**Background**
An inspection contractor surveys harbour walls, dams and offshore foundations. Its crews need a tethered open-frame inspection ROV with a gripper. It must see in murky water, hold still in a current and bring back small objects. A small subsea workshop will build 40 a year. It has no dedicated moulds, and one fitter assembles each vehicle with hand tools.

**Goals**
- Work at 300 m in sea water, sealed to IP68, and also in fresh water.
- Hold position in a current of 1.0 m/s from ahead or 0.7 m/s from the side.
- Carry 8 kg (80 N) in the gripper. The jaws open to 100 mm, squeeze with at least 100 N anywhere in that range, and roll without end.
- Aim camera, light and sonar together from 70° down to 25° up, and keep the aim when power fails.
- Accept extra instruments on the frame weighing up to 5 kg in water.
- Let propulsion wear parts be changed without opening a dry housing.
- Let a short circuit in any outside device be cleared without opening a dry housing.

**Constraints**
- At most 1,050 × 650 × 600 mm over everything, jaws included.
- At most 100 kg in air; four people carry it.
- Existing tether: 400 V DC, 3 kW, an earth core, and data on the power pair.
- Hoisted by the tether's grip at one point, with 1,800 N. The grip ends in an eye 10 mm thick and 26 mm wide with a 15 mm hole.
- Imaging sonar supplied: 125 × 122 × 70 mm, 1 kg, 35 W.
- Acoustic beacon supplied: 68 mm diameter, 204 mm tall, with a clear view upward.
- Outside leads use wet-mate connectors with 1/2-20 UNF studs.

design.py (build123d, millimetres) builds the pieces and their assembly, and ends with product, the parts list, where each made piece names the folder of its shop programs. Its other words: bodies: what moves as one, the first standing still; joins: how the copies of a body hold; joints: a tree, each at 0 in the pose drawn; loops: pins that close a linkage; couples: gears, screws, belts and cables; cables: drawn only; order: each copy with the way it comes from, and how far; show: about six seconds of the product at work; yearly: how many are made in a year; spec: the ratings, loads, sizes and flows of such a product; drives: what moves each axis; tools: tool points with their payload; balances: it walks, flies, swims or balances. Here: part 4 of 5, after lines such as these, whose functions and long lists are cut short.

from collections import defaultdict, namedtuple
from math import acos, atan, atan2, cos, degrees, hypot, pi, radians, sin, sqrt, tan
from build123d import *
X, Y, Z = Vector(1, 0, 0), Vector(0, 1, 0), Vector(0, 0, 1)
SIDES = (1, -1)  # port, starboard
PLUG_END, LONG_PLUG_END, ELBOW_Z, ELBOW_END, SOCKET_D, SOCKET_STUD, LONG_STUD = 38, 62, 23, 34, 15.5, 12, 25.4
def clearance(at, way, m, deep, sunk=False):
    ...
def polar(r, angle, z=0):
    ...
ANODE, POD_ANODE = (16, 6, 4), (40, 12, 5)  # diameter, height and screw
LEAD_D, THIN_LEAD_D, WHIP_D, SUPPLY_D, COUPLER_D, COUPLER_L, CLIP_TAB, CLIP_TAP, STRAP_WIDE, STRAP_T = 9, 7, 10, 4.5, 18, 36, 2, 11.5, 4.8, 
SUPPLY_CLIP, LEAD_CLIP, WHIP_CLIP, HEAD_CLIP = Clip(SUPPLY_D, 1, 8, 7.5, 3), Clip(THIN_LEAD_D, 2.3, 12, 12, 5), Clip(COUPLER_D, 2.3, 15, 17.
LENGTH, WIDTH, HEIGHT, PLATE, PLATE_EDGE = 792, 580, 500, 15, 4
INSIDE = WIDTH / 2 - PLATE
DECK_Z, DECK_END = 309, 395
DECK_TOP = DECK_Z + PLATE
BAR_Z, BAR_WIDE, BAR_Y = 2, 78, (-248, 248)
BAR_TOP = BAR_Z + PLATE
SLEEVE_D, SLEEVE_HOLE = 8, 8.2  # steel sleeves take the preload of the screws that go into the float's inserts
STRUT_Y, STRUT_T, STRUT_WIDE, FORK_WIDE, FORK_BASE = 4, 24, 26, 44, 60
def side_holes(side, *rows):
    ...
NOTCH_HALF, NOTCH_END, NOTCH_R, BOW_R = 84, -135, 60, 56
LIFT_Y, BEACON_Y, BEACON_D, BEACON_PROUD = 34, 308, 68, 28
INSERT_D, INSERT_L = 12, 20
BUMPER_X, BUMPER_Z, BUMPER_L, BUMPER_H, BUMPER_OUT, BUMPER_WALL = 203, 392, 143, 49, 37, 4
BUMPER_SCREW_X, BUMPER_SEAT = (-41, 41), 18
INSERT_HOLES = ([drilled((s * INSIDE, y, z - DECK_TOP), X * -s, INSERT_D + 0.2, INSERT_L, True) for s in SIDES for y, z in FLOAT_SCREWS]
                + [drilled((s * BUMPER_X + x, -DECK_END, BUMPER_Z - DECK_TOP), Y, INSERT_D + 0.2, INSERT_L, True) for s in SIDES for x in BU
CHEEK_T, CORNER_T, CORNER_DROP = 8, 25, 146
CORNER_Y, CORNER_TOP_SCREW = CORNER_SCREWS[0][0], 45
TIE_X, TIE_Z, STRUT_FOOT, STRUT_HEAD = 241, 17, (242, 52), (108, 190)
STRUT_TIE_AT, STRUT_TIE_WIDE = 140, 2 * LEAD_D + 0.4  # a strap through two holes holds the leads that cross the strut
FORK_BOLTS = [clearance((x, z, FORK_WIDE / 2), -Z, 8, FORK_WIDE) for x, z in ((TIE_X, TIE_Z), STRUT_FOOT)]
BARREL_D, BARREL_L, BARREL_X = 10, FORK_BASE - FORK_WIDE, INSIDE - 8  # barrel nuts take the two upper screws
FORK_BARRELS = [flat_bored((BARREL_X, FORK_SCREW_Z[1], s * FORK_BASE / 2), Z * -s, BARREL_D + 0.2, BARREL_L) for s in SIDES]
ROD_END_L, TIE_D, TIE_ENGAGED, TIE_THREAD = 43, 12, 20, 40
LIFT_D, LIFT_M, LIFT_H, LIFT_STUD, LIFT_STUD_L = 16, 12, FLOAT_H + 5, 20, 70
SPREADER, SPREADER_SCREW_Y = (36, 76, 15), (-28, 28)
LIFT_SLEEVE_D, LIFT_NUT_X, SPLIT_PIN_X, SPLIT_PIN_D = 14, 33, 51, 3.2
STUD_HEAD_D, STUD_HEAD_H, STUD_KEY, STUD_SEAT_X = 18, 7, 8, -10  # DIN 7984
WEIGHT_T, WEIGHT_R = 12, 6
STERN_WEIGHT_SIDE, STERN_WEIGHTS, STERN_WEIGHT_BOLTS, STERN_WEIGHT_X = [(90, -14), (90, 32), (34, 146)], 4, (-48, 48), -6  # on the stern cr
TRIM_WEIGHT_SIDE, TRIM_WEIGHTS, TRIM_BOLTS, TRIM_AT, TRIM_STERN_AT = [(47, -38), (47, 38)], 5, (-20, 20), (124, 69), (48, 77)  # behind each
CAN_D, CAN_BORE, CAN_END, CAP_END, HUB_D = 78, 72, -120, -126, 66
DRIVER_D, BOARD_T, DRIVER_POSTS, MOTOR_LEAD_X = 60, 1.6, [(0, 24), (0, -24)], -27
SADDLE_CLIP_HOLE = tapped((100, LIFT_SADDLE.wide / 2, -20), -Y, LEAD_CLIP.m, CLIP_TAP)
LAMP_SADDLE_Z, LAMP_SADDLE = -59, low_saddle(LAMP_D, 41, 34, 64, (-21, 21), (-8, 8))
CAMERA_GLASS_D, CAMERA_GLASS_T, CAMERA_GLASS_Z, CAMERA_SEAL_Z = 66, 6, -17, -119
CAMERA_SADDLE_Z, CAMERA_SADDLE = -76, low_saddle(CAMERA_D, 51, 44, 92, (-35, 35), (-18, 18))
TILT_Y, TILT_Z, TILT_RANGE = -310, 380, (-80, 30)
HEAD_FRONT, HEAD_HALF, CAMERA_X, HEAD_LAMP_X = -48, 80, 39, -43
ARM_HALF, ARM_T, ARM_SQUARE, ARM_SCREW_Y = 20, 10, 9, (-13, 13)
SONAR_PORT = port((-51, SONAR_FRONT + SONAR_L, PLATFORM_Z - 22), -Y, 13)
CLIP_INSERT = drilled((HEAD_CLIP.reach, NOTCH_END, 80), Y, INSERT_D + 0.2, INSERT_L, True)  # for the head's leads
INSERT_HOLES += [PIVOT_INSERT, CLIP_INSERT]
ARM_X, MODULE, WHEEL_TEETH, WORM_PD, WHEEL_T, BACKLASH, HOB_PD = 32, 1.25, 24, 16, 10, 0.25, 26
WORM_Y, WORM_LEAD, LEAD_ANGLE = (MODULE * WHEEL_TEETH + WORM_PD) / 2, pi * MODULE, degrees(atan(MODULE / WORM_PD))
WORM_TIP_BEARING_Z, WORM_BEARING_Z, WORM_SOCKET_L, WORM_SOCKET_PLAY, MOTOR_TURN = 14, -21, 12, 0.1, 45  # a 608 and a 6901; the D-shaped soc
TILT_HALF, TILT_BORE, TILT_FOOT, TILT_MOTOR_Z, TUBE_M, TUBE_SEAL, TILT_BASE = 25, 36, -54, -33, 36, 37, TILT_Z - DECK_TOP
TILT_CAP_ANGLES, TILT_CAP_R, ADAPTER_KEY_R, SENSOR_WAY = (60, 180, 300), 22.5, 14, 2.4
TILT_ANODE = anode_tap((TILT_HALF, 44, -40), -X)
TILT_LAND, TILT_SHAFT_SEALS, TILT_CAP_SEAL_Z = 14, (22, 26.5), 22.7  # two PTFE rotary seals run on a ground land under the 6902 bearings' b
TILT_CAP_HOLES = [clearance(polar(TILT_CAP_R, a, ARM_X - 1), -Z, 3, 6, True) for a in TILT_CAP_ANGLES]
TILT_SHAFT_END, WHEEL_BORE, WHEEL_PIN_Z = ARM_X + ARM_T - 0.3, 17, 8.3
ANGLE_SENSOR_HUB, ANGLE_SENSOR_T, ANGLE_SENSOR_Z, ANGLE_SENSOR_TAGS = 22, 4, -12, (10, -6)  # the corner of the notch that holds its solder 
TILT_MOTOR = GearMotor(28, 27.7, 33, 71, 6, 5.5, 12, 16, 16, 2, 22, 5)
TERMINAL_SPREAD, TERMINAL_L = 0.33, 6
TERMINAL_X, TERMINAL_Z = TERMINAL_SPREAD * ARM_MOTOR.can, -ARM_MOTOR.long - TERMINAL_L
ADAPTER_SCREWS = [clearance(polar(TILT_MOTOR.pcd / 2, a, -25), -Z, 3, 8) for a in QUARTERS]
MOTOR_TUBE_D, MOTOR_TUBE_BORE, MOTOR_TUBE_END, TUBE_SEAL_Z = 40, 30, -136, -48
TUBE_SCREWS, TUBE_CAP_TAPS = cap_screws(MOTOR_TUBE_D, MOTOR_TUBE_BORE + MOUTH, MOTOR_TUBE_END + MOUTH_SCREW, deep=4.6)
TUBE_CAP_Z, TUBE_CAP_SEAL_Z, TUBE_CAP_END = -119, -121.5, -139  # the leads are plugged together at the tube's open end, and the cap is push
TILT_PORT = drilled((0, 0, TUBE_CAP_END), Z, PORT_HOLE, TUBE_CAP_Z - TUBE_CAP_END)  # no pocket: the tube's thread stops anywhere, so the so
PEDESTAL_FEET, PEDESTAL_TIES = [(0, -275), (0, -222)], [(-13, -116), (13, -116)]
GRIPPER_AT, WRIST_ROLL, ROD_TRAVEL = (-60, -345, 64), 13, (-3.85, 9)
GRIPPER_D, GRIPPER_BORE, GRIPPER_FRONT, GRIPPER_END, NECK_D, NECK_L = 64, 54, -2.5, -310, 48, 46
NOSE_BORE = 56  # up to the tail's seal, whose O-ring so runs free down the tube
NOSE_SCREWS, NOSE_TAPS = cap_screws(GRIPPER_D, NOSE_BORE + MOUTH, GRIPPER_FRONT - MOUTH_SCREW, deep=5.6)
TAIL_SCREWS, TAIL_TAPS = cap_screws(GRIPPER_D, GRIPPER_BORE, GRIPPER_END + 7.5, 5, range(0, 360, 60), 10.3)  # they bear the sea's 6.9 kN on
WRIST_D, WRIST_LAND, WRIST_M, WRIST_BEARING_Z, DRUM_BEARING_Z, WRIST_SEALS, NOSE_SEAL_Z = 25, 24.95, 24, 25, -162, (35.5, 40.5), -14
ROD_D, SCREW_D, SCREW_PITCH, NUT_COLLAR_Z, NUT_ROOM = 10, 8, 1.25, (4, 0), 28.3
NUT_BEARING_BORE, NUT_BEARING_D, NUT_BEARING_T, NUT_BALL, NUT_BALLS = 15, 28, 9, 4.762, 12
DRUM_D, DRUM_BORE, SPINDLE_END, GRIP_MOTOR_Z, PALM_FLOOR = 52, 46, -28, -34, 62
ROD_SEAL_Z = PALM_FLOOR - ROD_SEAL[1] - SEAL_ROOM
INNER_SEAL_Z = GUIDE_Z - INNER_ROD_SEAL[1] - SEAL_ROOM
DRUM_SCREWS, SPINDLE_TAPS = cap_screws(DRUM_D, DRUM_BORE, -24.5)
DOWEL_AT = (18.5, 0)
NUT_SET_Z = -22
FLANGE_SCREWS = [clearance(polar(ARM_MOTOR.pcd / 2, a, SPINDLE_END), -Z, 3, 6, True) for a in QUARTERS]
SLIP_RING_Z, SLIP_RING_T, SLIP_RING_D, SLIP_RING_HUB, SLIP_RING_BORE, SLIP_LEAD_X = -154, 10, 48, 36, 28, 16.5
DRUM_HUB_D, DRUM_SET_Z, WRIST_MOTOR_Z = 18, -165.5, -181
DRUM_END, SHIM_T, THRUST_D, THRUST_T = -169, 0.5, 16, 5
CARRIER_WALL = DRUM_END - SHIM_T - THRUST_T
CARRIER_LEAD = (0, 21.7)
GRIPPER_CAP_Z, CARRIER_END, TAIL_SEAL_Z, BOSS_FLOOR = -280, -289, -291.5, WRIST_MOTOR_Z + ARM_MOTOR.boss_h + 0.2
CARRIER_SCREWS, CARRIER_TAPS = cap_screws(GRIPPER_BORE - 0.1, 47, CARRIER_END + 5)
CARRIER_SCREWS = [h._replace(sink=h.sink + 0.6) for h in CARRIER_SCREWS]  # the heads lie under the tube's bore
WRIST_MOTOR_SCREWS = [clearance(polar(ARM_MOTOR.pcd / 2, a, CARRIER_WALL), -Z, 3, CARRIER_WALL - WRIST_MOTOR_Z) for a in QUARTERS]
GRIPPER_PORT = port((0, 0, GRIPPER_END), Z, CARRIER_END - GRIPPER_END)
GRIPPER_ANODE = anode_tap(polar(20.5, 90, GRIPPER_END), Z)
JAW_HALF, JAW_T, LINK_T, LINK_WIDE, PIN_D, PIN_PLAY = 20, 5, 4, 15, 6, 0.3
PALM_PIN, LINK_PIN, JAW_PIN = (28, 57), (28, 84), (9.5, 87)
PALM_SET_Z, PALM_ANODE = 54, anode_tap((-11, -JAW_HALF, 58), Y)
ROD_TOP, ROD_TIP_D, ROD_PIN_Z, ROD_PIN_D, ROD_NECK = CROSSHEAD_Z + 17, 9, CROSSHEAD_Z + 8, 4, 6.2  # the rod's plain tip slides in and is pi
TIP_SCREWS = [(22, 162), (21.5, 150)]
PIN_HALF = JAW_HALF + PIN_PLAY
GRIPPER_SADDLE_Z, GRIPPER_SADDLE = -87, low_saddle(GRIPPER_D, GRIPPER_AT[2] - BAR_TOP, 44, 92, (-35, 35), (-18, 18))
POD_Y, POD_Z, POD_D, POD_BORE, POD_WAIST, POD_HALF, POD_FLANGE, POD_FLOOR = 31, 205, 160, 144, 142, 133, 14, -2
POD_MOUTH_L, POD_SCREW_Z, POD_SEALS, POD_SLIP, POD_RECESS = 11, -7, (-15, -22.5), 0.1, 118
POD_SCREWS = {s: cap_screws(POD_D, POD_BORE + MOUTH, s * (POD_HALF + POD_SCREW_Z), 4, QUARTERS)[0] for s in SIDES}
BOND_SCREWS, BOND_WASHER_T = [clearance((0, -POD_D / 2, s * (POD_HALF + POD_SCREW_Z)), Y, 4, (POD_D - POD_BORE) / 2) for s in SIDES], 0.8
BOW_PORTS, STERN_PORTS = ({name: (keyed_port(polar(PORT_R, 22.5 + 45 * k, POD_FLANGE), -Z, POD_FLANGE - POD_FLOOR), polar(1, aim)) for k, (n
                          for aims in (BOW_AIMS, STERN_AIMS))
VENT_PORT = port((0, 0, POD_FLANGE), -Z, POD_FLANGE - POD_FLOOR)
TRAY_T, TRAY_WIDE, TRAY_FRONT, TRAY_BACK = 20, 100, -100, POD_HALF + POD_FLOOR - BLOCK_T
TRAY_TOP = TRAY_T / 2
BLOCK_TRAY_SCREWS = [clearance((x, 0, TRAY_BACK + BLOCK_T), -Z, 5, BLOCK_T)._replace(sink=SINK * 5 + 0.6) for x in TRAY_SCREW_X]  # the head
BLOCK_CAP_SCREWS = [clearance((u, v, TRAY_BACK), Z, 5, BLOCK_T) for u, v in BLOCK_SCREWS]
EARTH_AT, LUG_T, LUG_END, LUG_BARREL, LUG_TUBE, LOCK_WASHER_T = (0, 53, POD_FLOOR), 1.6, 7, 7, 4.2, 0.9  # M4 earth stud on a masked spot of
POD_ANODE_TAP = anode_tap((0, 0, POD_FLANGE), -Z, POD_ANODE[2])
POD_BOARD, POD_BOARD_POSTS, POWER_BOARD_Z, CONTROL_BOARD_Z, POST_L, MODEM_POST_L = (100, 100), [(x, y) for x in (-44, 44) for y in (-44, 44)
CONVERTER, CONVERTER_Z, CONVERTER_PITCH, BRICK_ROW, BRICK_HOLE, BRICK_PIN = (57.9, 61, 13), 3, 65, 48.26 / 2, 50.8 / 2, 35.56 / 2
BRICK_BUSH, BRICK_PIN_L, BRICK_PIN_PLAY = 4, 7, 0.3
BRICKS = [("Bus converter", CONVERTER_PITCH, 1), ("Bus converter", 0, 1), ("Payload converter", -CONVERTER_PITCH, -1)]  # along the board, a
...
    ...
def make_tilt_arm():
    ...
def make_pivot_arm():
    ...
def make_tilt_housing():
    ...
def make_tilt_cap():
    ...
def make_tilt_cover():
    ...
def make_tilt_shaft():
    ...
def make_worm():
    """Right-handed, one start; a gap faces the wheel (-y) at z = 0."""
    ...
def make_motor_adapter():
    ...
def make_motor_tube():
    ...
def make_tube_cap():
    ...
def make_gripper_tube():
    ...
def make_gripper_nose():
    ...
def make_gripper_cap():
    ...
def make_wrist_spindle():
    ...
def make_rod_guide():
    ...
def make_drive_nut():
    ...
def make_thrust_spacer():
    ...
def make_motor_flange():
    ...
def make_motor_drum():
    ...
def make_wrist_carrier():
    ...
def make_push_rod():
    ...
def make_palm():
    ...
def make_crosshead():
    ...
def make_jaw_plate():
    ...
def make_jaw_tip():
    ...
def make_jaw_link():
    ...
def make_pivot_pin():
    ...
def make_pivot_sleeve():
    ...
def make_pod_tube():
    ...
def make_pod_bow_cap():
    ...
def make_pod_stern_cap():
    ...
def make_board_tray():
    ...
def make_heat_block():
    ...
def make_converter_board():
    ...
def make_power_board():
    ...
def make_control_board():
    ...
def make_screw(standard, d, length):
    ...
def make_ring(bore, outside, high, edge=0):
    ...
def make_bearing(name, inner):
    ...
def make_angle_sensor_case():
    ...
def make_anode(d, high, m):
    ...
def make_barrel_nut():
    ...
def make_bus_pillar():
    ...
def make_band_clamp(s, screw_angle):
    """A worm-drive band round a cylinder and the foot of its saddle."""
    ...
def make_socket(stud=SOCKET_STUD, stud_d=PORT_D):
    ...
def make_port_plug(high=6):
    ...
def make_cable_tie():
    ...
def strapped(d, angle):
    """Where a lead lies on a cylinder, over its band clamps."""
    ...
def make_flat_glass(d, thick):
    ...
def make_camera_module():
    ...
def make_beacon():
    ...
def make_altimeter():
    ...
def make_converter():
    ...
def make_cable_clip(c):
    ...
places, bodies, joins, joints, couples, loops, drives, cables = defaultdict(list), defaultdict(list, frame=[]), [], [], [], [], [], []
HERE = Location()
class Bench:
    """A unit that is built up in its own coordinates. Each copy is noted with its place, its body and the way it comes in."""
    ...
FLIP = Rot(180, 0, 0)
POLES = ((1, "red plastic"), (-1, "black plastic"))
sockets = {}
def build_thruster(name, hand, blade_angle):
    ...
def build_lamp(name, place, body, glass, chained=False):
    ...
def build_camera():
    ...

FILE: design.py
def build_tilt_unit():
    unit, on_shaft = Bench("tilt unit", TILT_UNIT), {s: frame((0, 0, 0), X * s, Y) for s in SIDES}
    housing = unit.put("Tilt housing")
    joins.append([unit.bearing("608", Pos(0, WORM_Y, WORM_TIP_BEARING_Z), None, "worm", -Z, travel=80), housing, "press"])
    axle = unit.aside("axle", "head", on_shaft[1])
    shaft = axle.put("Tilt shaft")
    wheel = axle.put("Worm wheel")
    pin = axle.put("Dowel 3x24", frame((0, -12, WHEEL_PIN_Z), Y), way=Y, travel=30)
    wiper, track = axle.note("Angle sensor hub", Pos(0, 0, ANGLE_SENSOR_Z + 0.5)), axle.note("Angle sensor case", Pos(0, 0, ANGLE_SENSOR_Z), "frame")
    axle.step([wiper, track], -Z, 15)
    joins.extend([[pin, shaft, "press"], [pin, wheel, "press"], [wiper, shaft, "glue"], [track, housing, "glue"]])
    axle.bearing("6902", Pos(0, 0, 12), shaft, "head")
    axle.bearing("6902", Pos(0, 0, -19), shaft, "head", -Z)
    unit.take(axle, -X, 80)
    for s, piece, seals in ((1, "Tilt cap", TILT_SHAFT_SEALS), (-1, "Tilt cover", ())):
        cap = unit.aside(piece.lower(), at=on_shaft[s])
        cap.put(piece)
        cap.o_ring(TILT_BORE, TILT_CAP_SEAL_Z, 2, way=-Z)
        for z in seals:
            cap.put("Tilt seal", Pos(0, 0, z), travel=40)
        unit.take(cap, X * s, 40)
        unit.put("Sunk screw M3x12", *[on_shaft[s] * Pos(h.at) for h in TILT_CAP_HOLES], way=X * s, travel=15)
    spindle = unit.aside("worm", "worm", Pos(0, WORM_Y, 0))
    worm = spindle.put("Worm")
    spindle.bearing("6901", Pos(0, 0, WORM_BEARING_Z), worm, "worm", -Z)
    unit.take(spindle, -Z, 80)
    unit.steps[-1] |= {"lead": WORM_LEAD, "at": spindle.place.position}  # screwed in by a key in its socket
    drive = unit.aside("drive", at=Pos(0, WORM_Y, 0) * Rot(0, 0, MOTOR_TURN))
    motor, output = drive.gear_motor("Tilt", TILT_MOTOR_Z, "worm")
    adapter = drive.put("Motor adapter", travel=25)
    drive.screws("Cap screw M3x12", ADAPTER_SCREWS)
    joins.append([drive.put("Dowel 2x8", Pos(ADAPTER_KEY_R, 0, WORM_BEARING_Z - 5), travel=10), adapter, "press"])
    unit.take(drive, -Z, 45)
    tube = unit.aside("tube", at=Pos(0, WORM_Y, 0))
    tube.put("Motor tube")
    tube.o_ring(TUBE_SEAL, TUBE_SEAL_Z, 2)
    unit.take(tube, -Z, 95)
    cap = tube.aside("cap")
    cap.put("Tube cap")
    cap.o_ring(MOTOR_TUBE_BORE, TUBE_CAP_SEAL_Z, 2)
    sockets["tilt"] = cap.keyed_socket(TILT_PORT, Y)
    unit.take(cap, -Z, 25)
    unit.screws("Sunk screw M3x8", [h._replace(at=h.at + Y * WORM_Y) for h in TUBE_SCREWS])
    unit.anode(TILT_ANODE)
    for piece, x in (("Tilt arm", ARM_T / 2), ("Wide washer M5", ARM_T), ("Button screw M5x10", ARM_T + 1.2)):
        unit.put(piece, frame((ARM_X + x, 0, 0), X, Z), way=X, travel=15, body="head")
    unit.joint("tilt", "frame", "head", axis=X, range=TILT_RANGE)
    drive.joint("worm", "frame", "worm")
    couples.append({"follows": "worm", "drive": "tilt", "ratio": -WHEEL_TEETH, "between": [worm, wheel]})
    drives.append({"joint": "tilt", "by": [motor, output], "rated": 5.8, "peak": 8.7, "speed": 60 * 6 / WHEEL_TEETH})  # 0.6 N m x 24 x 0.4; the worm locks itself
    inlet, motor_end, beside = TUBE_CAP_END + LONG_STUD, TILT_MOTOR_Z - TILT_MOTOR.long, -(TILT_MOTOR.d + MOTOR_TUBE_BORE) / 4
    for s, finish in POLES:
        drive.wire(1.5, (2 * s, 0, inlet), (4.5 * s, 0, inlet + 3.5), (s * TERMINAL_SPREAD * TILT_MOTOR.can, 0, motor_end - TERMINAL_L + 1), finish=finish)
    for k, finish in (*POLES, (0, "grey plastic")):  # the angle sensor's supply, ground and wiper
        run = [(beside, 0.7 * k, z) for z in (motor_end - 3, motor_end, motor_end + 10, TILT_MOTOR_Z, ANGLE_SENSOR_TAGS[1])]
        drive.wire(0.6, (0, 3 + 0.7 * k, inlet), (-3, 3 + 0.7 * k, inlet + 2.5), (-12, 2.5 + 0.7 * k, motor_end - 6.5), *run, finish=finish)
    return unit


def build_jaw(unit, side):
    name = SIDE_NAME[side]
    jaw, link, turn = f"{name} jaw", f"{name} link", Rot(0, 0, 90 - 90 * side)
    flat = turn * Plane.XZ.location  # the plates' own x, y lie along the gripper's x, z
    up = heading(flat, Z)
    finger = unit.aside(jaw, jaw, flat)
    finger.put("Jaw tip")
    for s, z in ((1, JAW_HALF - JAW_T), (-1, -JAW_HALF)):
        finger.put("Jaw plate", Pos(0, 0, z), way=Z * s, travel=10)
        finger.put("Button screw M4x12", *[frame((*p, s * JAW_HALF), Z * s) for p in TIP_SCREWS], way=Z * s, travel=15)
    unit.take(finger, Z, 30)
    unit.put("Pivot pin", flat * Pos(*JAW_PIN), way=up, travel=45, body=jaw)
    unit.put("Pivot pin", flat * Pos(*LINK_PIN), way=up, travel=45, body=link)
    unit.put("Pivot sleeve", flat * Pos(*PALM_PIN), way=up, travel=45, body=link)
    for s, z in ((1, PIN_HALF), (-1, -PIN_HALF - LINK_T)):
        unit.put("Button screw M4x8", flat * frame((*JAW_PIN, s * PIN_HALF), Z * s), way=up * s, travel=12, body=jaw)
        unit.put("Jaw link", flat * Pos(0, 0, z), way=up * s, travel=10, body=link)
        unit.put("Button screw M4x12", flat * frame((*LINK_PIN, s * (PIN_HALF + LINK_T)), Z * s), way=up * s, travel=15, body=link)
    x, z = side * PALM_PIN[0], PALM_PIN[1]
    unit.put("Cap screw M4x60", frame((x, -PIN_HALF - LINK_T, z), -Y), way=-Y, travel=65, body=link)
    unit.put("Washer M4", frame((x, PIN_HALF + LINK_T, z), Y), way=Y, travel=15, body=link)
    unit.put("Lock nut M4", frame((x, PIN_HALF + LINK_T + 0.8, z), Y), way=Y, travel=15, body=link)
    unit.joint(jaw, "push rod", jaw, (side * JAW_PIN[0], 0, JAW_PIN[1]), Y * side)
    unit.joint(link, "wrist", link, (x, 0, z), Y * side)
    loops.append({"between": [link, jaw], "at": point(unit.place, (side * LINK_PIN[0], 0, LINK_PIN[1])), "axis": heading(unit.place, Y)})


def build_gripper():
    unit = Bench("gripper", GRIPPER)
    nose = unit.put("Gripper nose")
    unit.o_ring(NOSE_BORE, NOSE_SEAL_Z, 2.5, way=-Z)
    for z in WRIST_SEALS:
        unit.put("Wrist seal", Pos(0, 0, z), travel=40)

    jack = unit.aside("screw drive", "wrist")
    grip_motor, grip_shaft = jack.gear_motor("Grip", GRIP_MOTOR_Z, "drive nut")
    flange = jack.put("Motor flange", travel=30)
    jack.screws("Sunk screw M3x12", FLANGE_SCREWS)
    joins.append([jack.put("Dowel 3x8", Pos(*DOWEL_AT, SPINDLE_END - 4.5), travel=10), flange, "press"])
    jack.put("Thrust spacer", travel=30)
    runner = jack.aside("nut", "drive nut")
    nut = runner.put("Drive nut")
    for z, way in zip(NUT_COLLAR_Z, (Z, -Z)):
        at = frame((0, 0, z), way)
        parts = [runner.note("Nut bearing shaft washer", at), runner.note("Nut bearing balls", at * Pos(0, 0, NUT_BEARING_T / 2)),
                 runner.note("Nut bearing housing washer", at * Pos(0, 0, NUT_BEARING_T) * FLIP, "wrist")]
        runner.step(parts, way, 35)
        joins.append([parts[0], nut, "press"])
    jack.take(runner, Z, 35)
    jack.put("Set screw M4x5", frame((8, 0, NUT_SET_Z), X), way=X, travel=14, body="drive nut")
    rod = jack.put("Push rod", travel=25, body="push rod")

    core = unit.aside("wrist", "wrist")
    spindle = core.put("Wrist spindle")
    joins.append([core.bearing("6805", Pos(0, 0, WRIST_BEARING_Z), spindle, "wrist"), nose, "press"])
    core.take(jack, -Z, 120)
    core.put("Inner rod seal", Pos(0, 0, INNER_SEAL_Z), travel=55)
    joins.append([core.put("Rod guide", travel=50), spindle, "press"])
    core.put("Rod seal", Pos(0, 0, ROD_SEAL_Z), travel=40)
    drum = core.put("Motor drum", way=-Z, travel=120)
    core.screws("Sunk screw M3x8", DRUM_SCREWS)
    ring, brushes = core.note("Slip ring rotor", Pos(0, 0, SLIP_RING_Z)), core.note("Slip ring stator", Pos(0, 0, SLIP_RING_Z), "frame")
    core.step([ring, brushes], -Z, 30)
    core.bearing("6805", Pos(0, 0, DRUM_BEARING_Z), drum, "wrist", -Z, travel=20)
    unit.take(core, -Z, 115)

    tail = unit.aside("wrist drive")
    carrier = tail.put("Wrist carrier")
    wrist_motor, wrist_shaft = tail.gear_motor("Wrist", WRIST_MOTOR_Z, "wrist", -Z, 140)
    tail.screws("Cap screw M3x12", WRIST_MOTOR_SCREWS)
    seat = Pos(0, 0, CARRIER_WALL)
    tail.step([tail.note("Thrust bearing seat", seat), tail.note("Thrust bearing runner", seat * Pos(0, 0, THRUST_T - 1.5), "wrist")], Z, 30)
    tail.put("Shim", Pos(0, 0, DRUM_END - SHIM_T), travel=25, body="wrist")
    cap = tail.aside("cap")
    cap.put("Gripper cap")
    cap.o_ring(GRIPPER_BORE, TAIL_SEAL_Z, 2.5)
    sockets["gripper"] = cap.socket(GRIPPER_PORT)
    tail.take(cap, -Z, 20)
    tail.screws("Sunk screw M3x8", CARRIER_SCREWS)
    unit.take(tail, -Z, 30)
    unit.put("Set screw M4x5", frame((8, 0, DRUM_SET_Z), X), way=X, travel=28, body="wrist")
    tube = unit.put("Gripper tube", way=-Z, travel=335)
    unit.screws("Sunk screw M3x8", NOSE_SCREWS)
    unit.screws("Sunk screw M5x14", TAIL_SCREWS)
    unit.anode(GRIPPER_ANODE)
    joins.extend([[ring, drum, "glue"], [brushes, carrier, "glue"]])

    unit.put("Palm", travel=45, body="wrist")
    unit.put("Set screw M5x8", frame((0, -JAW_HALF, PALM_SET_Z), -Y), way=-Y, travel=12, body="wrist")
    unit.anode(PALM_ANODE, body="wrist")
    crosshead = unit.put("Crosshead", travel=20, body="push rod")
    joins.append([unit.put("Dowel 4x24", frame((0, -12, ROD_PIN_Z), Y), way=Y, travel=30, body="push rod"), crosshead, "press"])
    unit.joint("wrist", "frame", "wrist", (0, 0, WRIST_BEARING_Z))
    unit.joint("grip", "wrist", "push rod", (0, 0, NECK_L), kind="slide", range=ROD_TRAVEL)
    unit.joint("drive nut", "wrist", "drive nut")
    for side in SIDES:
        build_jaw(unit, side)
    couples.append({"follows": "drive nut", "drive": "grip", "ratio": -360 / SCREW_PITCH, "between": [nut, rod]})
    drives.append({"joint": "wrist", "by": [wrist_motor, wrist_shaft], "rated": 3, "peak": 4.5, "speed": 90})
    drives.append({"joint": "grip", "by": [grip_motor, grip_shaft], "rated": 1400, "peak": 2000, "speed": 110 * SCREW_PITCH / 60})  # 1.5 N m on M8 at 19%
    inlet = GRIPPER_END + SOCKET_STUD
    for s, finish in POLES:
        x = s * TERMINAL_X
        unit.wire(1.5, (s * 2, -2, inlet), (s * 2.5, -2, CARRIER_END - 2), (s * 6, -1, CARRIER_END + 3), (x, 0, WRIST_MOTOR_Z + TERMINAL_Z), finish=finish)
        unit.wire(1.5, *[(s * SLIP_LEAD_X, 0, SLIP_RING_Z + SLIP_RING_T + z) for z in (0, 3.5)], (x, 0, GRIP_MOTOR_Z + TERMINAL_Z + 1), finish=finish, body="wrist")
        bend = [(2, inlet), (3, CARRIER_END), (9, GRIPPER_CAP_Z - 2), (15.5, GRIPPER_CAP_Z + 0.7), (20, GRIPPER_CAP_Z + 2.4)]
        run = [(CARRIER_LEAD[1], z) for z in (GRIPPER_CAP_Z + 8, GRIPPER_CAP_Z + 16, GRIPPER_CAP_Z + 30, WRIST_MOTOR_Z, SLIP_RING_Z)]
        unit.wire(1.5, *[(0.8 * s, y, z) for y, z in bend + run], finish=finish)
    return unit, tube

def build_pod():
    unit = Bench("pod", POD)
    tube = unit.put("Pod tube")
    ends = {1: Pos(0, 0, POD_HALF), -1: Pos(0, 0, -POD_HALF) * Rot(0, 180, 0)}
    caps = {s: unit.aside(name, at=ends[s]) for s, name in ((1, "stern cap"), (-1, "bow cap"))}
    inlets = {}
    for s, piece, ports in ((1, "Pod stern cap", STERN_PORTS), (-1, "Pod bow cap", BOW_PORTS)):
        caps[s].put(piece)
        for z in POD_SEALS:
            caps[s].o_ring(POD_BORE, z, 3.53, way=-Z)
        for name, (hole, key) in ports.items():
            sockets["pod " + name] = caps[s].keyed_socket(hole, key)
            inlets[name] = point(ends[s], hole.at - Z * LONG_STUD)
    caps[-1].socket(VENT_PORT, "Blanking plug")
    caps[1].anode(POD_ANODE_TAP, "Pod anode", "Sunk screw M5x20", POD_ANODE[1])
    stud = frame(EARTH_AT, -Z, -Y)
    for piece, z in (("Earth lug", 0), ("Earth lock washer", LUG_T), ("Cap screw M4x8", LUG_T + LOCK_WASHER_T)):
        caps[1].put(piece, stud * Pos(0, 0, z), way=-Z, travel=30)
    tray = unit.aside("tray")
    tray.put("Board tray")
    tray.put("Heat block", travel=10)
    tray.screws("Sunk screw M5x20", BLOCK_TRAY_SCREWS)
    fuse, clip = frame((0, TRAY_TOP, FUSE_Z), Y, X), frame((SUPPLY_X + SUPPLY_CLIP.reach, -TRAY_TOP, CLIP_Z), -Y, X)
    tray.put("Input fuse", fuse, way=Y, travel=20)
    tray.put("Button screw M3x6", *[fuse * Pos(x, 0, EAR_T) for x in EAR_SCREW_X], way=Y, travel=20)
    tray.put("Cable clip", clip, way=-Y, travel=10)
    tray.put("Button screw M3x6", clip * Pos(0, 0, CLIP_TAB), way=-Y, travel=10)
    tray.take(caps[1], Z, 40)
    tray.screws("Cap screw M5x16", BLOCK_CAP_SCREWS)

    def pillar_screws(board, pillars):
        for piece, z in (("Pillar lock washer", BOARD_T), ("Button screw M5x10", BOARD_T + PILLAR_WASHER_T)):
            tray.put(piece, *[board * Pos(x, y, z) for x, y in pillars], way=heading(board, Z), travel=12)

    converters = frame((0, -TRAY_TOP - CONVERTER[2] - BRICK_BUSH, CONVERTER_Z), -Y, X)
    stage = tray.aside("power stage", at=converters)
    board = stage.put("Converter board")
    for piece, y, s in BRICKS:
        joins.append([stage.put(piece, frame((0, y, -CONVERTER[2] - BRICK_BUSH), Z, X * s), way=-Z, travel=10), board, "solder"])
    tray.take(stage, -Y, 70)
    tray.put("Cap screw M3x25", *[converters * Pos(x, y, BOARD_T) for x, y in CONVERTER_SCREWS], way=-Y, travel=27)
    tray.put("Bus pillar", *[converters * Pos(x, y, 0) * FLIP for x, y in CONVERTER_PILLARS], way=Y, travel=PILLAR_L)
    pillar_screws(converters, CONVERTER_PILLARS)
    power, control = (frame((0, TRAY_TOP + POST_L, z), Y, X) for z in (POWER_BOARD_Z, CONTROL_BOARD_Z))
    modem = control * Pos(0, 0, BOARD_T + MODEM_POST_L)
    for piece, at, post in (("Power board", power, POST_L), ("Control board", control, POST_L), ("Tether modem", modem, MODEM_POST_L)):
        tray.put(f"Standoff M3x{post}", *[at * Pos(x, y, -post) for x, y in POD_BOARD_POSTS], way=Y, travel=10)
        tray.put(piece, at, way=Y, travel=20)
    tray.put("Button screw M3x6", *[at * Pos(x, y, BOARD_T) for at in (power, modem) for x, y in POD_BOARD_POSTS], way=Y, travel=10)
    pillar_screws(power, POWER_PILLARS)
    for s, end, travel in ((1, tray, 250), (-1, caps[-1], 40)):
        unit.take(end, Z * s, travel)
        unit.screws("Sunk screw M4x14", POD_SCREWS[s])

    def on(board, at, along=0):
        return point(board, (at[0], at[1] + along, BOARD_T))

    # 400 V: tether socket, fuse, converter board. The carrier pair to the modem starts behind that board's isolating coupler.
    tether, lug = inlets["tether"], [point(ends[1] * stud, (LUG_END, 0, LUG_T + z)) for z in (LUG_BARREL + 4, LUG_BARREL, 1)]
    unit.wire(2, tether + (-2, 3, 0), (14, 48, 113), (8, 48, 110), (2, 46.5, 113), *lug, finish="green plastic")  # earth
    for s in SIDES:
        unit.wire(2, tether + (2 * s, -2, 0), tether + (s - 5, -3, -10 - 2 * s), (-3, 39, FUSE_Z - 3 - 2 * s), *[point(fuse, (x, 3 * s + y, FUSE_SIZE[2] + z)) for x, y, z in ((-15, 1, 8), (-18, 0, 0))], finish="orange plastic")
    clipped = [point(clip, (-SUPPLY_CLIP.reach, y, SUPPLY_D / 2 + SUPPLY_CLIP.wall)) for y in (9, 4, -4, -9)]
    unit.wire(SUPPLY_D, point(fuse, (FUSE_SIZE[0] / 2, 0, 12)), *POD_WAYS["line"], *clipped, *POD_WAYS["inlet"], on(converters, LINE_INLET), finish="orange plastic")
    unit.wire(3, on(converters, CARRIER_OUTLET), *POD_WAYS["carrier"], point(modem, (-8, -35, 6)), finish="blue plastic")

    # 24 V to the control board, and 48 V to the thrusters
    for s, finish in POLES:
        unit.wire(3, on(converters, PAYLOAD_OUTLET, -2.5 * s), *[(x, y, z - 2 * s) for x, y, z in POD_WAYS["payload"]], on(control, CONTROL_INLET, 2.5 * s), finish=finish)
    for s in SIDES:
        for thruster in ("bow", "stern", "lift"):
            name = f"{SIDE_NAME[s]} {thruster}"
            unit.wire(4, inlets[name], *[(-s * x, y, z) for x, y, z in POD_WAYS[thruster]], on(power, FEED_SOCKETS[name]))

    # Each bow lead is 200 long or more, so it is plugged in with the cap laid beside the tube, and is then coiled in the cap's recess.
    shared = {"head lamp": "lamps", "low lamps": "lamps", "camera": "camera and sonar", "sonar": "camera and sonar"}
    plugs = [(name, on(control, PAYLOAD_SOCKETS[shared.get(name, name)]), "grey plastic") for name in BOW_PORTS]
    plugs += [(name, point(modem, (x, 46.5, 8)), "blue plastic") for name, x in (("camera", -8), ("sonar", 8))]
    for k, (name, end, finish) in enumerate(plugs):
        start, turn_in = inlets[name], Vector(0.95 * end.X, min(end.Y + 5, 51), TRAY_FRONT - 5)
        first, last = (degrees(atan2(p.Y, p.X)) for p in (start, turn_in))
        sweep = (last - first) % 360 - 360 * ((last - first) % 360 < 180)
        coil = [polar(54 - 3 * (k // 2), first + sweep * n / 8, TRAY_FRONT - 12 + 3 * (k % 2)) for n in range(1, 8)]
        unit.wire(2.5, start, *coil, turn_in, end, finish=finish)
    beacon = inlets["beacon"]
    unit.wire(2.5, beacon + Y * 2, *POD_WAYS["beacon data"], point(modem, (8, -35, 6)), finish="blue plastic")
    unit.wire(2.5, beacon - X * 2, *POD_WAYS["beacon"], on(control, BEACON_SOCKET), finish="grey plastic")
    links = on(power, POWER_LINK), on(control, CONTROL_LINK)
    unit.wire(2.5, links[0], links[0] + Y * 10, (links[0] + links[1]) / 2 + Y * 17, links[1] + Y * 10, links[1], finish="grey plastic")  # the serial line to the thrusters' hub
    unit.wire(3, on(control, MODEM_LINK), point(modem, MODEM_LINK))
    return unit, tube


vehicle = Bench("vehicle")
vehicle.put("Deck")
vehicle.put("Whip post", travel=20)
vehicle.screws("Sunk screw M6x30", WHIP_POST_SCREWS)
vehicle.put("Lift spreader", Pos(0, LIFT_Y, DECK_Z - SPREADER[2]), way=-Z, travel=25)
saddles = {name: vehicle.put("Lift saddle" if "lift" in name else "Thruster saddle", seat, way=-Z, travel=20) for name, (_, seat) in THRUSTER_SEATS.items()}
pod_saddles = vehicle.put("Pod saddle", *POD_SEATS, way=-Z, travel=20)
vehicle.put("Pod yoke", YOKE, way=-Z, travel=20)
vehicle.put("Corner bracket", *[frame((s * (INSIDE - CHEEK_T), CORNER_Y, DECK_Z), Y * -s, X * s) for s in SIDES], way=-Z, travel=20)
vehicle.screws("Sunk screw M6x30", SADDLE_SCREWS + YOKE_SCREWS + CORNER_TOP_SCREWS + SPREADER_SCREWS)
clips = {name: vehicle.clip("Lead clip", LEAD_CLIP, YOKE, hole, tab) for name, (hole, tab) in YOKE_CLIPS.items()}
clips["compass"] = vehicle.clip("Lead clip", LEAD_CLIP, THRUSTER_SEATS["starboard lift"][1], SADDLE_CLIP_HOLE, -X)

# struts from the yoke to the bottom rails, and the tie between their forks
struts, cans = {}, {}
for s in SIDES:
    head, foot = (Vector(s * x, STRUT_Y, z) for x, z in (STRUT_HEAD, STRUT_FOOT))
    struts[s] = vehicle.put("Strut", frame(head, -Y, foot - head), way=Y, travel=20)
    vehicle.put("Cap screw M8x55", frame(head - Y * (STRUT_T / 2 + YOKE_T), -Y), way=-Y, travel=58)
    vehicle.put("Lock nut M8", frame(head + Y * STRUT_T / 2, Y), way=Y, travel=15)
tie = Bench("tie", frame((0, STRUT_Y, TIE_Z), X, Y))
tie.put("Tie rod")
for s in SIDES:
    tie.put("Nut M12", frame((0, 0, s * (TIE_X - ROD_END_L)), Z * -s), way=Z * s, travel=40)
    tie.put("Rod end", frame((0, 0, s * TIE_X), Z * s, X), way=Z * s, travel=30)
vehicle.take(tie, -Z, 30)
for s in SIDES:
    fork = frame((0, STRUT_Y, 0), Y * -s, X * s)
    vehicle.put("Strut fork", fork, way=X * s, travel=50)
    for h in FORK_BARRELS:
        vehicle.put("Barrel nut", fork * frame(h.at, h.way, X), way=heading(fork, -h.way), travel=BARREL_L + 2)
    pivots = [Vector(s * h.at.X, STRUT_Y, h.at.Y) for h in FORK_BOLTS]
    vehicle.put("Cap screw M8x55", *[frame(p - Y * FORK_WIDE / 2, -Y) for p in pivots], way=-Y, travel=58)
    vehicle.put("Lock nut M8", *[frame(p + Y * FORK_WIDE / 2, Y) for p in pivots], way=Y, travel=15)

for k in range(TRIM_WEIGHTS):
    vehicle.put("Trim weight", *[YOKE * Pos(s * TRIM_AT[0], TRIM_AT[1] - POD_Z, -YOKE_T / 2 - (k + 1) * WEIGHT_T) for s in SIDES], way=Y, travel=45)
vehicle.put("Sunk screw M8x100", *[YOKE * Pos(h.at) for h in TRIM_SCREWS], way=-Y, travel=102)
vehicle.put("Lock nut M8", *[YOKE * Pos(h.at - Z * (YOKE_T + TRIM_WEIGHTS * WEIGHT_T)) * FLIP for h in TRIM_SCREWS], way=Y, travel=25)

pod, pod_tube = build_pod()
vehicle.take(pod, Y, 540)
vehicle.washered_screws("Cap screw M4x14", "Toothed washer", BOND_WASHER_T, [h._replace(at=point(POD, h.at), way=heading(POD, h.way)) for h in BOND_SCREWS])
for seat, holder in zip(POD_SEATS, pod_saddles):
    vehicle.clamp("Pod clamp", POD_SADDLE, seat, pod_tube, holder)


def plug(name, toward=None, body="frame", bench=vehicle, long=False, travel=14):
    """Plugs a lead in, straight or by an elbow that points toward a direction. Gives the cable's end, and the way it leaves."""
    at, out, back = sockets[name], heading(sockets[name], Z), bench.place.inverse()
    if toward is None:
        bench.put("Long locking plug" if long else "Locking plug", back * at, way=heading(back, out), travel=travel, body=body)
        return body, point(at, (0, 0, LONG_PLUG_END if long else PLUG_END)), out
    at = frame(at.position, out, toward)
    bench.put("Elbow plug", back * at, way=heading(back, out), travel=travel, body=body)
    return body, point(at, (ELBOW_END, 0, ELBOW_Z)), heading(at, X)


def elbow(name, body="frame", bench=vehicle):
    return plug(name, heading(sockets[name], X), body, bench)


bow_plugs = {name: elbow("pod " + name) for name in BOW_PORTS}
stern_plugs = {name: (plug if name == "beacon" else elbow)("pod " + name) for name in STERN_PORTS}
vehicle.put("Pedestal", frame((0, 0, 0), X, Y), way=-Y, travel=300)
vehicle.screws("Sunk screw M6x30", in_deck(PEDESTAL_TIES))
tilt_unit = build_tilt_unit()
tilt_plug = elbow("tilt", bench=tilt_unit)
vehicle.take(tilt_unit, Z, 30)
vehicle.screws("Sunk screw M6x30", TILT_UNIT_SCREWS)
compass = Bench("compass", Pos(*COMPASS_AT, DECK_TOP))
compass.put("Compass")
sockets["compass"] = compass.socket(COMPASS_TAPS[0])
vehicle.take(compass, Z, 40)
vehicle.screws("Sunk screw M5x25", COMPASS_SCREWS)
compass_plug = plug("compass", Y)

for name, hand, blade_angle in PROPELLERS:
    thruster, cans[name] = build_thruster(name, hand, blade_angle)
    saddle, seat = THRUSTER_SEATS[name]
    vehicle.take(thruster, Z if "lift" in name else -Z, 130)
    vehicle.clamp("Thruster clamp", saddle, seat if heading(seat, Y).X > 0 else seat * FLIP, cans[name], saddles[name])

bow_bar = Bench("bow crossbar")
bow_bar.put("Bow crossbar")
lamp_saddles = bow_bar.put("Lamp saddle", *[LOW_LAMPS[s] * Pos(0, 0, LAMP_SADDLE_Z) for s in SIDES], travel=10)
gripper_saddle = bow_bar.put("Gripper saddle", GRIPPER_SEAT, travel=10)
bow_bar.screws("Sunk screw M5x25", BAR_SADDLE_SCREWS + GRIPPER_SADDLE_SCREWS)
for s, holder in zip(SIDES, lamp_saddles):
    lamp, lamp_body = build_lamp(f"{SIDE_NAME[s]} lamp", LOW_LAMPS[s], "frame", "Lamp glass", chained=s > 0)
    bow_bar.take(lamp, Z, 30)
    bow_bar.clamp("Lamp clamp", LAMP_SADDLE, LOW_LAMPS[s] * Pos(0, 0, LAMP_SADDLE_Z), lamp_body, holder)
gripper, gripper_tube = build_gripper()
bow_bar.take(gripper, Z, 30)
bow_bar.clamp("Gripper clamp", GRIPPER_SADDLE, GRIPPER_SEAT, gripper_tube, gripper_saddle)
vehicle.take(bow_bar, -Z, 100)
vehicle.screws("Sunk screw M6x30", PEDESTAL_FOOT_SCREWS)

beacon = Bench("beacon", Pos(0, BEACON_Y, DECK_TOP))
beacon.put("Beacon")
sockets["beacon"] = beacon.socket(BEACON_TAPS[0])
vehicle.take(beacon, Z, 30)
vehicle.screws("Button screw M6x30", BEACON_SCREWS)

sockets["tether"] = COUPLER * Pos(0, 0, COUPLER_L)
vehicle.clip("Whip clip", WHIP_CLIP, HERE, WHIP_CLIP_HOLE, X)
joins.append(["Whip clip-1", vehicle.put("Inline socket", sockets["tether"], way=heading(COUPLER, Z), travel=COUPLER_L), "clamp"])
plug("tether")

buoyancy = Bench("float", Pos(0, 0, DECK_TOP))
foam = buoyancy.put("Float")
for way in (X, -X, -Y):
    inserts = buoyancy.put("Float insert", *[frame(h.at, h.way) for h in INSERT_HOLES if h.way == -way], way=way, travel=INSERT_L + 2)
    joins.extend([insert, foam, "glue"] for insert in inserts)
vehicle.take(buoyancy, Z, 220)
clips["head"] = vehicle.clip("Head clip", HEAD_CLIP, buoyancy.place, CLIP_INSERT, X)

eye, lift_head = Bench("lift eye", Pos(0, LIFT_Y, DECK_TOP)), Pos(0, 0, LIFT_H)
joins.append([eye.put("Lift rod"), eye.put("Lift head", lift_head, travel=15), "weld"])
vehicle.take(eye, Z, 215)
vehicle.put("Set screw M5x8", frame((LIFT_D / 2 + 8, LIFT_Y, DECK_Z - SPREADER[2] / 2), X), way=X, travel=15)
lift_pin = eye.place * lift_head * frame((0, 0, LIFT_STUD), -X, -Y)
vehicle.put("Lift sleeve", lift_pin * Pos(0, 0, -LIFT_NUT_X), way=X, travel=25)
vehicle.put("Lift stud", lift_pin * Pos(0, 0, -STUD_SEAT_X), way=-X, travel=LIFT_STUD_L + 6)
vehicle.put("Lock nut M12", lift_pin * Pos(0, 0, -LIFT_NUT_X) * FLIP, way=X, travel=36)
vehicle.put("Split pin", lift_pin * Pos(0, 0, -SPLIT_PIN_X), travel=20)

trunnion = frame((-NOTCH_HALF, TILT_Y, TILT_Z), X, Y)
vehicle.put("Plate sleeve", trunnion, way=X, travel=20)
vehicle.put("Pivot arm", trunnion * Pos(0, 0, NOTCH_HALF - HEAD_HALF + ARM_T / 2), way=X, travel=20, body="head")
vehicle.washered_screws("Button screw M6x30", "Washer M6", 1.6, [clearance(point(trunnion, Z * PLATE), -X, 6, PLATE)])
platform = Bench("platform", TILT, "head")
platform.put("Head platform")
camera_saddle = platform.put("Camera saddle", CAMERA * Pos(0, 0, CAMERA_SADDLE_Z), travel=10)
lamp_saddle = platform.put("Lamp saddle", HEAD_LAMP * Pos(0, 0, LAMP_SADDLE_Z), travel=10)
platform.screws("Sunk screw M5x20", HEAD_SADDLE_SCREWS)
platform.put("Sonar", way=-Z, travel=20)
platform.screws("Sunk screw M5x20", SONAR_HOLES)
sockets["sonar"] = platform.socket(SONAR_PORT)
sonar_plug = plug("sonar", X, "head", platform)
vehicle.take(platform, Z, 190)
vehicle.washered_screws("Cap screw M4x25", "Washer M4", 0.8, [h._replace(at=point(TILT, h.at)) for h in ARM_SCREWS], "head")
camera, camera_body = build_camera()
vehicle.take(camera, Z, 100)
vehicle.clamp("Camera clamp", CAMERA_SADDLE, TILT * CAMERA * Pos(0, 0, CAMERA_SADDLE_Z), camera_body, camera_saddle, "head")
lamp, lamp_body = build_lamp("head lamp", TILT * HEAD_LAMP, "head", "Dome glass")
vehicle.take(lamp, Z, 100)
vehicle.clamp("Lamp clamp", LAMP_SADDLE, TILT * HEAD_LAMP * Pos(0, 0, LAMP_SADDLE_Z), lamp_body, lamp_saddle, "head")

stern_bar = Bench("stern crossbar")
stern_bar.put("Keel bar")
stern_bar.put("Stern crossbar", travel=20)
stern_bar.put("Altimeter", Pos(*ALTIMETER_AT, BAR_TOP), travel=20)
stern_bar.screws("Sunk screw M5x25", ALTIMETER_SCREWS)
for k in range(STERN_WEIGHTS):
    stern_bar.put("Stern weight", Pos(STERN_WEIGHT_X, BAR_Y[1], BAR_TOP + k * WEIGHT_T), travel=20)
stern_bar.screws("Sunk screw M8x80", WEIGHT_SCREWS)
stern_bar.put("Lock nut M8", *[Pos(STERN_WEIGHT_X + x, BAR_Y[1], BAR_TOP + STERN_WEIGHTS * WEIGHT_T) for x in STERN_WEIGHT_BOLTS], travel=20)
for s in SIDES:
    side = frame((s * (INSIDE + PLATE / 2), 0, 0), X, Y)
    vehicle.put("Corner cheek", frame((s * (INSIDE - CHEEK_T / 2), -DECK_END, DECK_Z), X, Y), way=X * s, travel=30)
    vehicle.put(f"{SIDE_NAME[s].title()} plate", side, way=X * s, travel=30)
    if s > 0:
        vehicle.take(stern_bar, -Z, 80)
    vehicle.put("Plate sleeve", *[side * frame(h.at, h.way) for h in side_holes(s, "float")], way=X * s, travel=20)
    for piece, rows in (("Sunk screw M4x30", ["deck"]), ("Button screw M6x30", ["float", "bar", "fork"]), ("Button screw M6x40", ["corner"])):
        vehicle.put(piece, *[side * frame(h.at, -h.way) for h in side_holes(s, *rows)], way=X * s, travel=42)
    fender = Bench(f"{SIDE_NAME[s]} bumper", frame((s * BUMPER_X, -DECK_END, BUMPER_Z), X, -Y))
    fender.put("Bumper")
    fender.put("Bumper core", travel=BUMPER_L + 5)
    vehicle.take(fender, -Y, 20)
    vehicle.put("Bumper sleeve", *[frame((s * BUMPER_X + x, -DECK_END, BUMPER_Z), -Y) for x in BUMPER_SCREW_X], way=-Y, travel=40)
    vehicle.put("Cap screw M6x30", *[frame((s * BUMPER_X + x, -DECK_END - BUMPER_SEAT, BUMPER_Z), -Y) for x in BUMPER_SCREW_X], way=-Y, travel=52)


#   400 V DC, 8 A: from the surface unit, whose stop button opens the tether contactor and so cuts every drive -> whip -> pod socket -> 10 A fuse -> converter board: suppressor,
#                  filter, two bus converters. There a 1 A fuse, two Y1 capacitors and a transformer take the data off the line for the modem
#   earth: the tether's third core -> its own stud in the stern cap -> heat block and tray; by the bond screws -> tube -> bow cap. The surface unit watches the insulation.
#          Outside the pod nothing but the whip carries more than 48 V
#   48 V, 62 A: bus converters -> two pillars -> power board: for each thruster a 12 A breaker that is reset from the surface, and its own RS-485 pair -> six 4-core leads -> driver boards
#               -> three phases and the Hall sensors; 7.1 A each at the limit of 11 A in the phases
#   24 V, 12 A: payload converter -> control board -> tilt motor (0.35 A) and its angle sensor, wrist motor (1 A), grip motor through the slip ring (1 A), each by an H-bridge
#               whose current is limited and measured; by an electronic breaker each: head lamp, the two chained low lamps (0.8 A a lamp, low-side switches),
#               camera (0.3 A), sonar (1.5 A), beacon (0.5 A), altimeter, compass. The modem (0.2 A) shares its fuse with nothing
#   data by the modem's switch: camera, sonar, beacon
#   12 V, 5 V and 3.3 V: made on the boards that use them
#   No fault in the sea blows a fuse that must be changed: those that melt guard only the converters and the coupler.
def lead(start, way, end, d=THIN_LEAD_D):
    cables.append({"d": d, "finish": "black rubber", "through": [list(start), *[["frame", *([p] if len(p) == 3 else p)] for p in way], [end[0], end[1], -end[2]]]})


def clipped(name, toward, c=LEAD_CLIP, off=(0, 0, 0)):
    return [(point(clips[name], off) + toward * k * c.wide / 2, toward) for k in (-1, 1)]


def mirrored(s, way):
    return [(s * p[0], p[1], p[2]) if len(p) == 3 else tuple(Vector(s * v.X, v.Y, v.Z) for v in p) for p in way]


# Leads are strapped or clipped to the frame where needed, so that each free length is shorter than the way from its two holds to any propeller.
# The head's three leads hang from their clip in loops that are just long enough when the head looks down
WAYS = {
    "bow to strut": [(227, -89, 142)],
    "lift to strut": [(205, -44, 186), (212, -33, 145)],
    "bow to can": [(220, 184, 122), (216, 163, 138)],
    "lift to can": [(227, 177, 123), (229, 162, 139)],
    "bow to pod": [(220, 91, 144), (158, 68, 151), (85, 53, 137), (47, 60, 129)],
    "lift to pod": [(229, 93, 155), (171, 81, 183), (116, 57, 221), (80, 57, 247)],
    "stern to pod": [(172, 70, 180), (119, 55, 165), (73, 57, 147)],
    "bow to plug": [(26, 145, 95), (21, 182, 97)],
    "lift to plug": [(75, 145, 288), (55, 183, 288)],
    "stern to plug": [(50, 139, 121), (46, 181, 123)],
    "beacon": [(6, 282, 254)],
    "altimeter": [(44, -114, 102), (49, -56, 99)],
    "altimeter aft": [(74, 63, 79), (110, 147, 51)],
    "gripper": [(-17, -115, 98), (-15, -57, 98)],
    "gripper aft": [(-20, 12, 94), (-35, 27, 83), (-52, 23, 70)],
    "compass": [(-111, -132, 208)],
    "compass up": [(-124, -137, 278)],
    "tilt": [(95, -142, 281)],
    "low lamps": [(117, -124, 130), (161, -110, 105), (188, -105, 91), (220, -108, 76)],
    "port lamp": [(212, -84, 38), (187, -54, 31)],
    "starboard lamp": [(-189, -55, 39), (-213, -84, 54)],
    "camera up": [(31, -142, 315), (19, -144, 349)],
    "head lamp up": [(-30, -141, 312), (-15, -141, 354)],
    "sonar up": [(-52, -142, 294), (-25, -151, 338)],
    "camera": [(14, -147, 441), (42, -154, 445), (59, -156, 421), (47, -149, 378), (35, -173, 360), (32, -200, 377)],
    "head lamp": [(-15, -144, 445), (-45, -152, 449), (-62, -157, 421), (-54, -156, 378), (-40, -182, 362), (-37, -209, 381)],
    "sonar": [(4, -160, 444), (21, -191, 449), (30, -213, 419), (17, -217, 383)],
}
TIES = [((243, 58, 77), (0.2, 1, -0.2)), ((246, 128, 72), (-0.1, 1, 0)), ((231, 183, 100), (-0.35, 0.25, 0.9))]  # where the bow and lift leads are tied together, and their way
MARKER = (Vector(232, -41, 121), Vector(-0.2, 0.85, -0.5))
strut_head, strut_foot = (Vector(x, STRUT_Y, z) for x, z in (STRUT_HEAD, STRUT_FOOT))
strut_tie = frame(strut_head, -Y, strut_foot - strut_head) * Pos(STRUT_TIE_AT, 0, 0)
can_tie, pod_tie = THRUSTERS["port stern"] * Pos(0, 0, CAN_TIE_Z), frame((0, POD_TIE_Y, POD_Z), Y, Z)
ties = {s: [frame(at, way, Vector(way).cross(X)) for at, way in (mirrored(s, tie) for tie in TIES)] for s in SIDES}
runs = {"stern": []}
for (name, k), angle in zip((("bow", 1), ("lift", -1)), CAN_TIE_ANGLES[::-1]):
    runs[name] = [*WAYS[name + " to strut"], *[MARKER] * (k > 0), (point(strut_tie, (k * (LEAD_D + 0.4) / 2, (STRUT_WIDE + LEAD_D) / 2, 0)), heading(strut_tie, (0.4, 0, -0.9))),
                  *[(point(tie, X * k * (LEAD_D + 0.4) / 2), heading(tie, Z)) for tie in ties[1]], *WAYS[name + " to can"], (point(can_tie, strapped(CAN_D, angle)), heading(can_tie, -Z))]
for name, angle in POD_TIE_ANGLES.items():
    runs[name] += [*WAYS[name + " to pod"], (point(pod_tie, strapped(POD_D, angle)), Y), *WAYS[name + " to plug"]]
for s, side in SIDE_NAME.items():
    aims = {"bow": heading(THRUSTERS[f"{side} bow"], (-1, s, 0)), "lift": Vector(s, -0.6, 0), "stern": Z.cross(heading(THRUSTERS[f"{side} stern"], Z)) * s}
    for name, aim in aims.items():
        lead(plug(f"{side} {name}", aim), mirrored(s, runs[name]), stern_plugs[f"{side} {name}"], LEAD_D)
    vehicle.steps.append({"put": [vehicle.note("Cable tie", tie) for tie in ties[s]], "in_place": "tied"})
    vehicle.tie("Strut tie", Pos(0, STRUT_Y, 0) * Rot(0, 0, 90 - 90 * s) * Pos(0, -STRUT_Y, 0) * strut_tie, struts[s])
    vehicle.tie("Can tie", THRUSTERS[f"{side} stern"] * Pos(0, 0, CAN_TIE_Z), cans[f"{side} stern"])
vehicle.tie("Pod tie", pod_tie, pod_tube)
vehicle.steps.append({"put": [vehicle.note("Cable marker", frame(*MARKER) * Pos(0, 0, -10))], "in_place": "threaded"})
lead(stern_plugs["tether"], [(stern_plugs["tether"][1] + Z * WHIP_D, Z)], ("frame", COUPLER.position, heading(COUPLER, -Z)), WHIP_D)
lead(plug("beacon"), WAYS["beacon"], stern_plugs["beacon"])
lead(bow_plugs["altimeter"], WAYS["altimeter"] + clipped("altimeter", Y) + WAYS["altimeter aft"], ("frame", Vector(*ALTIMETER_AT, BAR_TOP) + ALTIMETER_GLAND, -Y))
lead(bow_plugs["gripper"], WAYS["gripper"] + clipped("gripper", Y) + WAYS["gripper aft"], plug("gripper", travel=70))
lead(bow_plugs["compass"], WAYS["compass"] + clipped("compass", Z) + WAYS["compass up"], compass_plug)
lead(bow_plugs["tilt"], WAYS["tilt"], tilt_plug)
for name, end, off in (("camera", elbow("camera", "head"), (3.5, 0, -2)), ("head lamp", plug("head lamp", -Z, "head"), (-3.5, 0, -2)), ("sonar", sonar_plug, (0, 0, 4))):
    lead(bow_plugs[name], WAYS[name + " up"] + clipped("head", Z, HEAD_CLIP, off) + WAYS[name], end)
lead(bow_plugs["low lamps"], WAYS["low lamps"], plug("port lamp", long=True))
lead(plug("port lamp out", long=True), WAYS["port lamp"] + clipped("port lamp", -X) + clipped("starboard lamp", -X) + WAYS["starboard lamp"], plug("starboard lamp", long=True))

def copies(piece, shape):
    return [place * shape for place in places[piece]]


if __name__ == "__main__":
    assembly = Compound(children=[
        *copies("Deck", make_deck()),  # Deck
        *copies("Lift rod", make_lift_rod()),  # Lift rod
        *copies("Lift spreader", make_lift_spreader()),  # Lift spreader
        *copies("Thruster saddle", make_thruster_saddle()),  # Thruster saddle
        *copies("Lift saddle", make_lift_saddle()),  # Lift saddle
        *copies("Pod saddle", make_pod_saddle()),  # Pod saddle
        *copies("Pod yoke", make_pod_yoke()),  # Pod yoke
        *copies("Whip post", make_whip_post()),  # Whip post
        *copies("Corner bracket", make_corner_bracket()),  # Corner bracket
        *copies("Strut", make_strut()),  # Strut
        *copies("Tie rod", make_tie_rod()),  # Tie rod
        *copies("Rod end", make_rod_end()),  # Rod end
        *copies("Strut fork", make_strut_fork()),  # Strut fork
        *copies("Pod tube", make_pod_tube()),  # Pod tube
        *copies("Pod stern cap", make_pod_stern_cap()),  # Pod stern cap
        *copies("Pod bow cap", make_pod_bow_cap()),  # Pod bow cap
        *copies("Board tray", make_board_tray()),  # Board tray
        *copies("Heat block", make_heat_block()),  # Heat block
        *copies("Converter board", make_converter_board()),  # Converter board
        *copies("Power board", make_power_board()),  # Power board
        *copies("Control board", make_control_board()),  # Control board
        *copies("Pedestal", make_pedestal()),  # Pedestal
        *copies("Tilt housing", make_tilt_housing()),  # Tilt housing
        *copies("Tilt shaft", make_tilt_shaft()),  # Tilt shaft
        *copies("Tilt cap", make_tilt_cap()),  # Tilt cap
        *copies("Tilt cover", make_tilt_cover()),  # Tilt cover
        *copies("Motor adapter", make_motor_adapter()),  # Motor adapter
        *copies("Worm", make_worm()),  # Worm
        *copies("Motor tube", make_motor_tube()),  # Motor tube
        *copies("Tube cap", make_tube_cap()),  # Tube cap
        *copies("Tilt arm", make_tilt_arm()),  # Tilt arm
        *copies("Pivot arm", make_pivot_arm()),  # Pivot arm
        *copies("Head platform", make_head_platform()),  # Head platform
        *copies("Camera saddle", make_camera_saddle()),  # Camera saddle
        *copies("Lamp saddle", make_lamp_saddle()),  # Lamp saddle
        *copies("Camera body", make_camera_body()),  # Camera body
        *copies("Camera hood", make_camera_hood()),  # Camera hood
        *copies("Camera cap", make_camera_cap()),  # Camera cap
        *copies("Lamp body", make_lamp_body()),  # Lamp body
        *copies("LED board", make_led_board()),  # LED board
        *copies("Reflector", make_reflector()),  # Reflector
        *copies("Lamp bezel", make_lamp_bezel()),  # Lamp bezel
        *copies("Lamp cap", make_lamp_cap()),  # Lamp cap
        *copies("Motor can", make_motor_can()),  # Motor can
        *copies("Motor shaft", make_motor_shaft()),  # Motor shaft
        *copies("Bearing plate", make_bearing_plate()),  # Bearing plate
        *copies("Driver board", make_driver_board()),  # Driver board
        *copies("Can cap", make_can_cap()),  # Can cap
        *copies("Barrier cup", make_barrier_cup()),  # Barrier cup
        *copies("Duct", make_duct()),  # Duct
        *copies("Duct spider", make_duct_spider()),  # Duct spider
        *copies("Hub cone", make_hub_cone()),  # Hub cone
        *copies("Hub bush", make_hub_bush()),  # Hub bush
        *copies("Right propeller", make_right_propeller()),  # Right propeller
        *copies("Thrust ring", make_thrust_ring()),  # Thrust ring
        *copies("Tip cap", make_tip_cap()),  # Tip cap
        *copies("Left propeller", make_left_propeller()),  # Left propeller
        *copies("Bow crossbar", make_bow_crossbar()),  # Bow crossbar
        *copies("Gripper saddle", make_gripper_saddle()),  # Gripper saddle
        *copies("Gripper nose", make_gripper_nose()),  # Gripper nose
        *copies("Motor flange", make_motor_flange()),  # Motor flange
        *copies("Thrust spacer", make_thrust_spacer()),  # Thrust spacer
        *copies("Drive nut", make_drive_nut()),  # Drive nut
        *copies("Push rod", make_push_rod()),  # Push rod
        *copies("Wrist spindle", make_wrist_spindle()),  # Wrist spindle
        *copies("Rod guide", make_rod_guide()),  # Rod guide
        *copies("Motor drum", make_motor_drum()),  # Motor drum
        *copies("Wrist carrier", make_wrist_carrier()),  # Wrist carrier
        *copies("Gripper cap", make_gripper_cap()),  # Gripper cap
        *copies("Gripper tube", make_gripper_tube()),  # Gripper tube
        *copies("Palm", make_palm()),  # Palm
        *copies("Crosshead", make_crosshead()),  # Crosshead
        *copies("Jaw tip", make_jaw_tip()),  # Jaw tip
        *copies("Jaw plate", make_jaw_plate()),  # Jaw plate
        *copies("Pivot pin", make_pivot_pin()),  # Pivot pin
        *copies("Pivot sleeve", make_pivot_sleeve()),  # Pivot sleeve
        *copies("Jaw link", make_jaw_link()),  # Jaw link
        *copies("Float", make_float()),  # Float
        *copies("Stern crossbar", make_stern_crossbar()),  # Stern crossbar
        *copies("Keel bar", make_keel_bar()),  # Keel bar
        *copies("Stern weight", make_stern_weight()),  # Stern weight
        *copies("Trim weight", make_trim_weight()),  # Trim weight
        *copies("Corner cheek", make_corner_cheek()),  # Corner cheek
        *copies("Port plate", make_port_plate()),  # Port plate
        *copies("Bumper", make_bumper()),  # Bumper
        *copies("Bumper core", make_bumper_core()),  # Bumper core
        *copies("Starboard plate", make_starboard_plate()),  # Starboard plate
        *copies("Lift head", make_lift_head()),  # Lift head
        *copies("Altimeter", make_altimeter()),  # Altimeter
        *copies("Angle sensor case", make_angle_sensor_case()),  # Angle sensor case
        *copies("Angle sensor hub", make_ring(WHEEL_BORE, ANGLE_SENSOR_HUB, ANGLE_SENSOR_T - 0.5, 0.3)),  # Angle sensor hub
        *copies("Anode", make_anode(*ANODE)),  # Anode
        *copies("Barrel nut", make_barrel_nut()),  # Barrel nut
        *copies("Beacon", make_beacon()),  # Beacon
        *copies("Bearing 6001 inner", make_bearing("6001", inner=True)),  # Bearing 6001 inner
        *copies("Bearing 6001 outer", make_bearing("6001", inner=False)),  # Bearing 6001 outer
        *copies("Bearing 608 inner", make_bearing("608", inner=True)),  # Bearing 608 inner
        *copies("Bearing 608 outer", make_bearing("608", inner=False)),  # Bearing 608 outer
        *copies("Bearing 6805 inner", make_bearing("6805", inner=True)),  # Bearing 6805 inner
        *copies("Bearing 6805 outer", make_bearing("6805", inner=False)),  # Bearing 6805 outer
        *copies("Bearing 6901 inner", make_bearing("6901", inner=True)),  # Bearing 6901 inner
        *copies("Bearing 6901 outer", make_bearing("6901", inner=False)),  # Bearing 6901 outer
        *copies("Bearing 6902 inner", make_bearing("6902", inner=True)),  # Bearing 6902 inner
        *copies("Bearing 6902 outer", make_bearing("6902", inner=False)),  # Bearing 6902 outer
        *copies("Blanking plug", make_port_plug()),  # Blanking plug
        *copies("Bulkhead socket", make_socket()),  # Bulkhead socket
        *copies("Bumper sleeve", make_ring(6.3, SLEEVE_D, BUMPER_SEAT)),  # Bumper sleeve
        *copies("Bus converter", make_converter()),  # Bus converter
        *copies("Bus pillar", make_bus_pillar()),  # Bus pillar
        *copies("Button screw M3x6", make_screw("ISO7380", 3, 6)),  # Button screw M3x6
        *copies("Button screw M4x12", make_screw("ISO7380", 4, 12)),  # Button screw M4x12
        *copies("Button screw M4x20", make_screw("ISO7380", 4, 20)),  # Button screw M4x20
        *copies("Button screw M4x8", make_screw("ISO7380", 4, 8)),  # Button screw M4x8
        *copies("Button screw M5x10", make_screw("ISO7380", 5, 10)),  # Button screw M5x10
        *copies("Button screw M5x12", make_screw("ISO7380", 5, 12)),  # Button screw M5x12
        *copies("Button screw M6x12", make_screw("ISO7380", 6, 12)),  # Button screw M6x12
        *copies("Button screw M6x30", make_screw("ISO7380", 6, 30)),  # Button screw M6x30
        *copies("Button screw M6x40", make_screw("ISO7380", 6, 40)),  # Button screw M6x40
        *copies("Cable clip", make_cable_clip(SUPPLY_CLIP)),  # Cable clip
        *copies("Cable marker", make_ring(LEAD_D + 0.4, 12, 20)),  # Cable marker
        *copies("Cable tie", make_cable_tie()),  # Cable tie
        *copies("Camera clamp", make_band_clamp(CAMERA_SADDLE, 180)),  # Camera clamp
        *copies("Camera glass", make_flat_glass(CAMERA_GLASS_D, CAMERA_GLASS_T)),  # Camera glass
        *copies("Camera module", make_camera_module()),  # Camera module
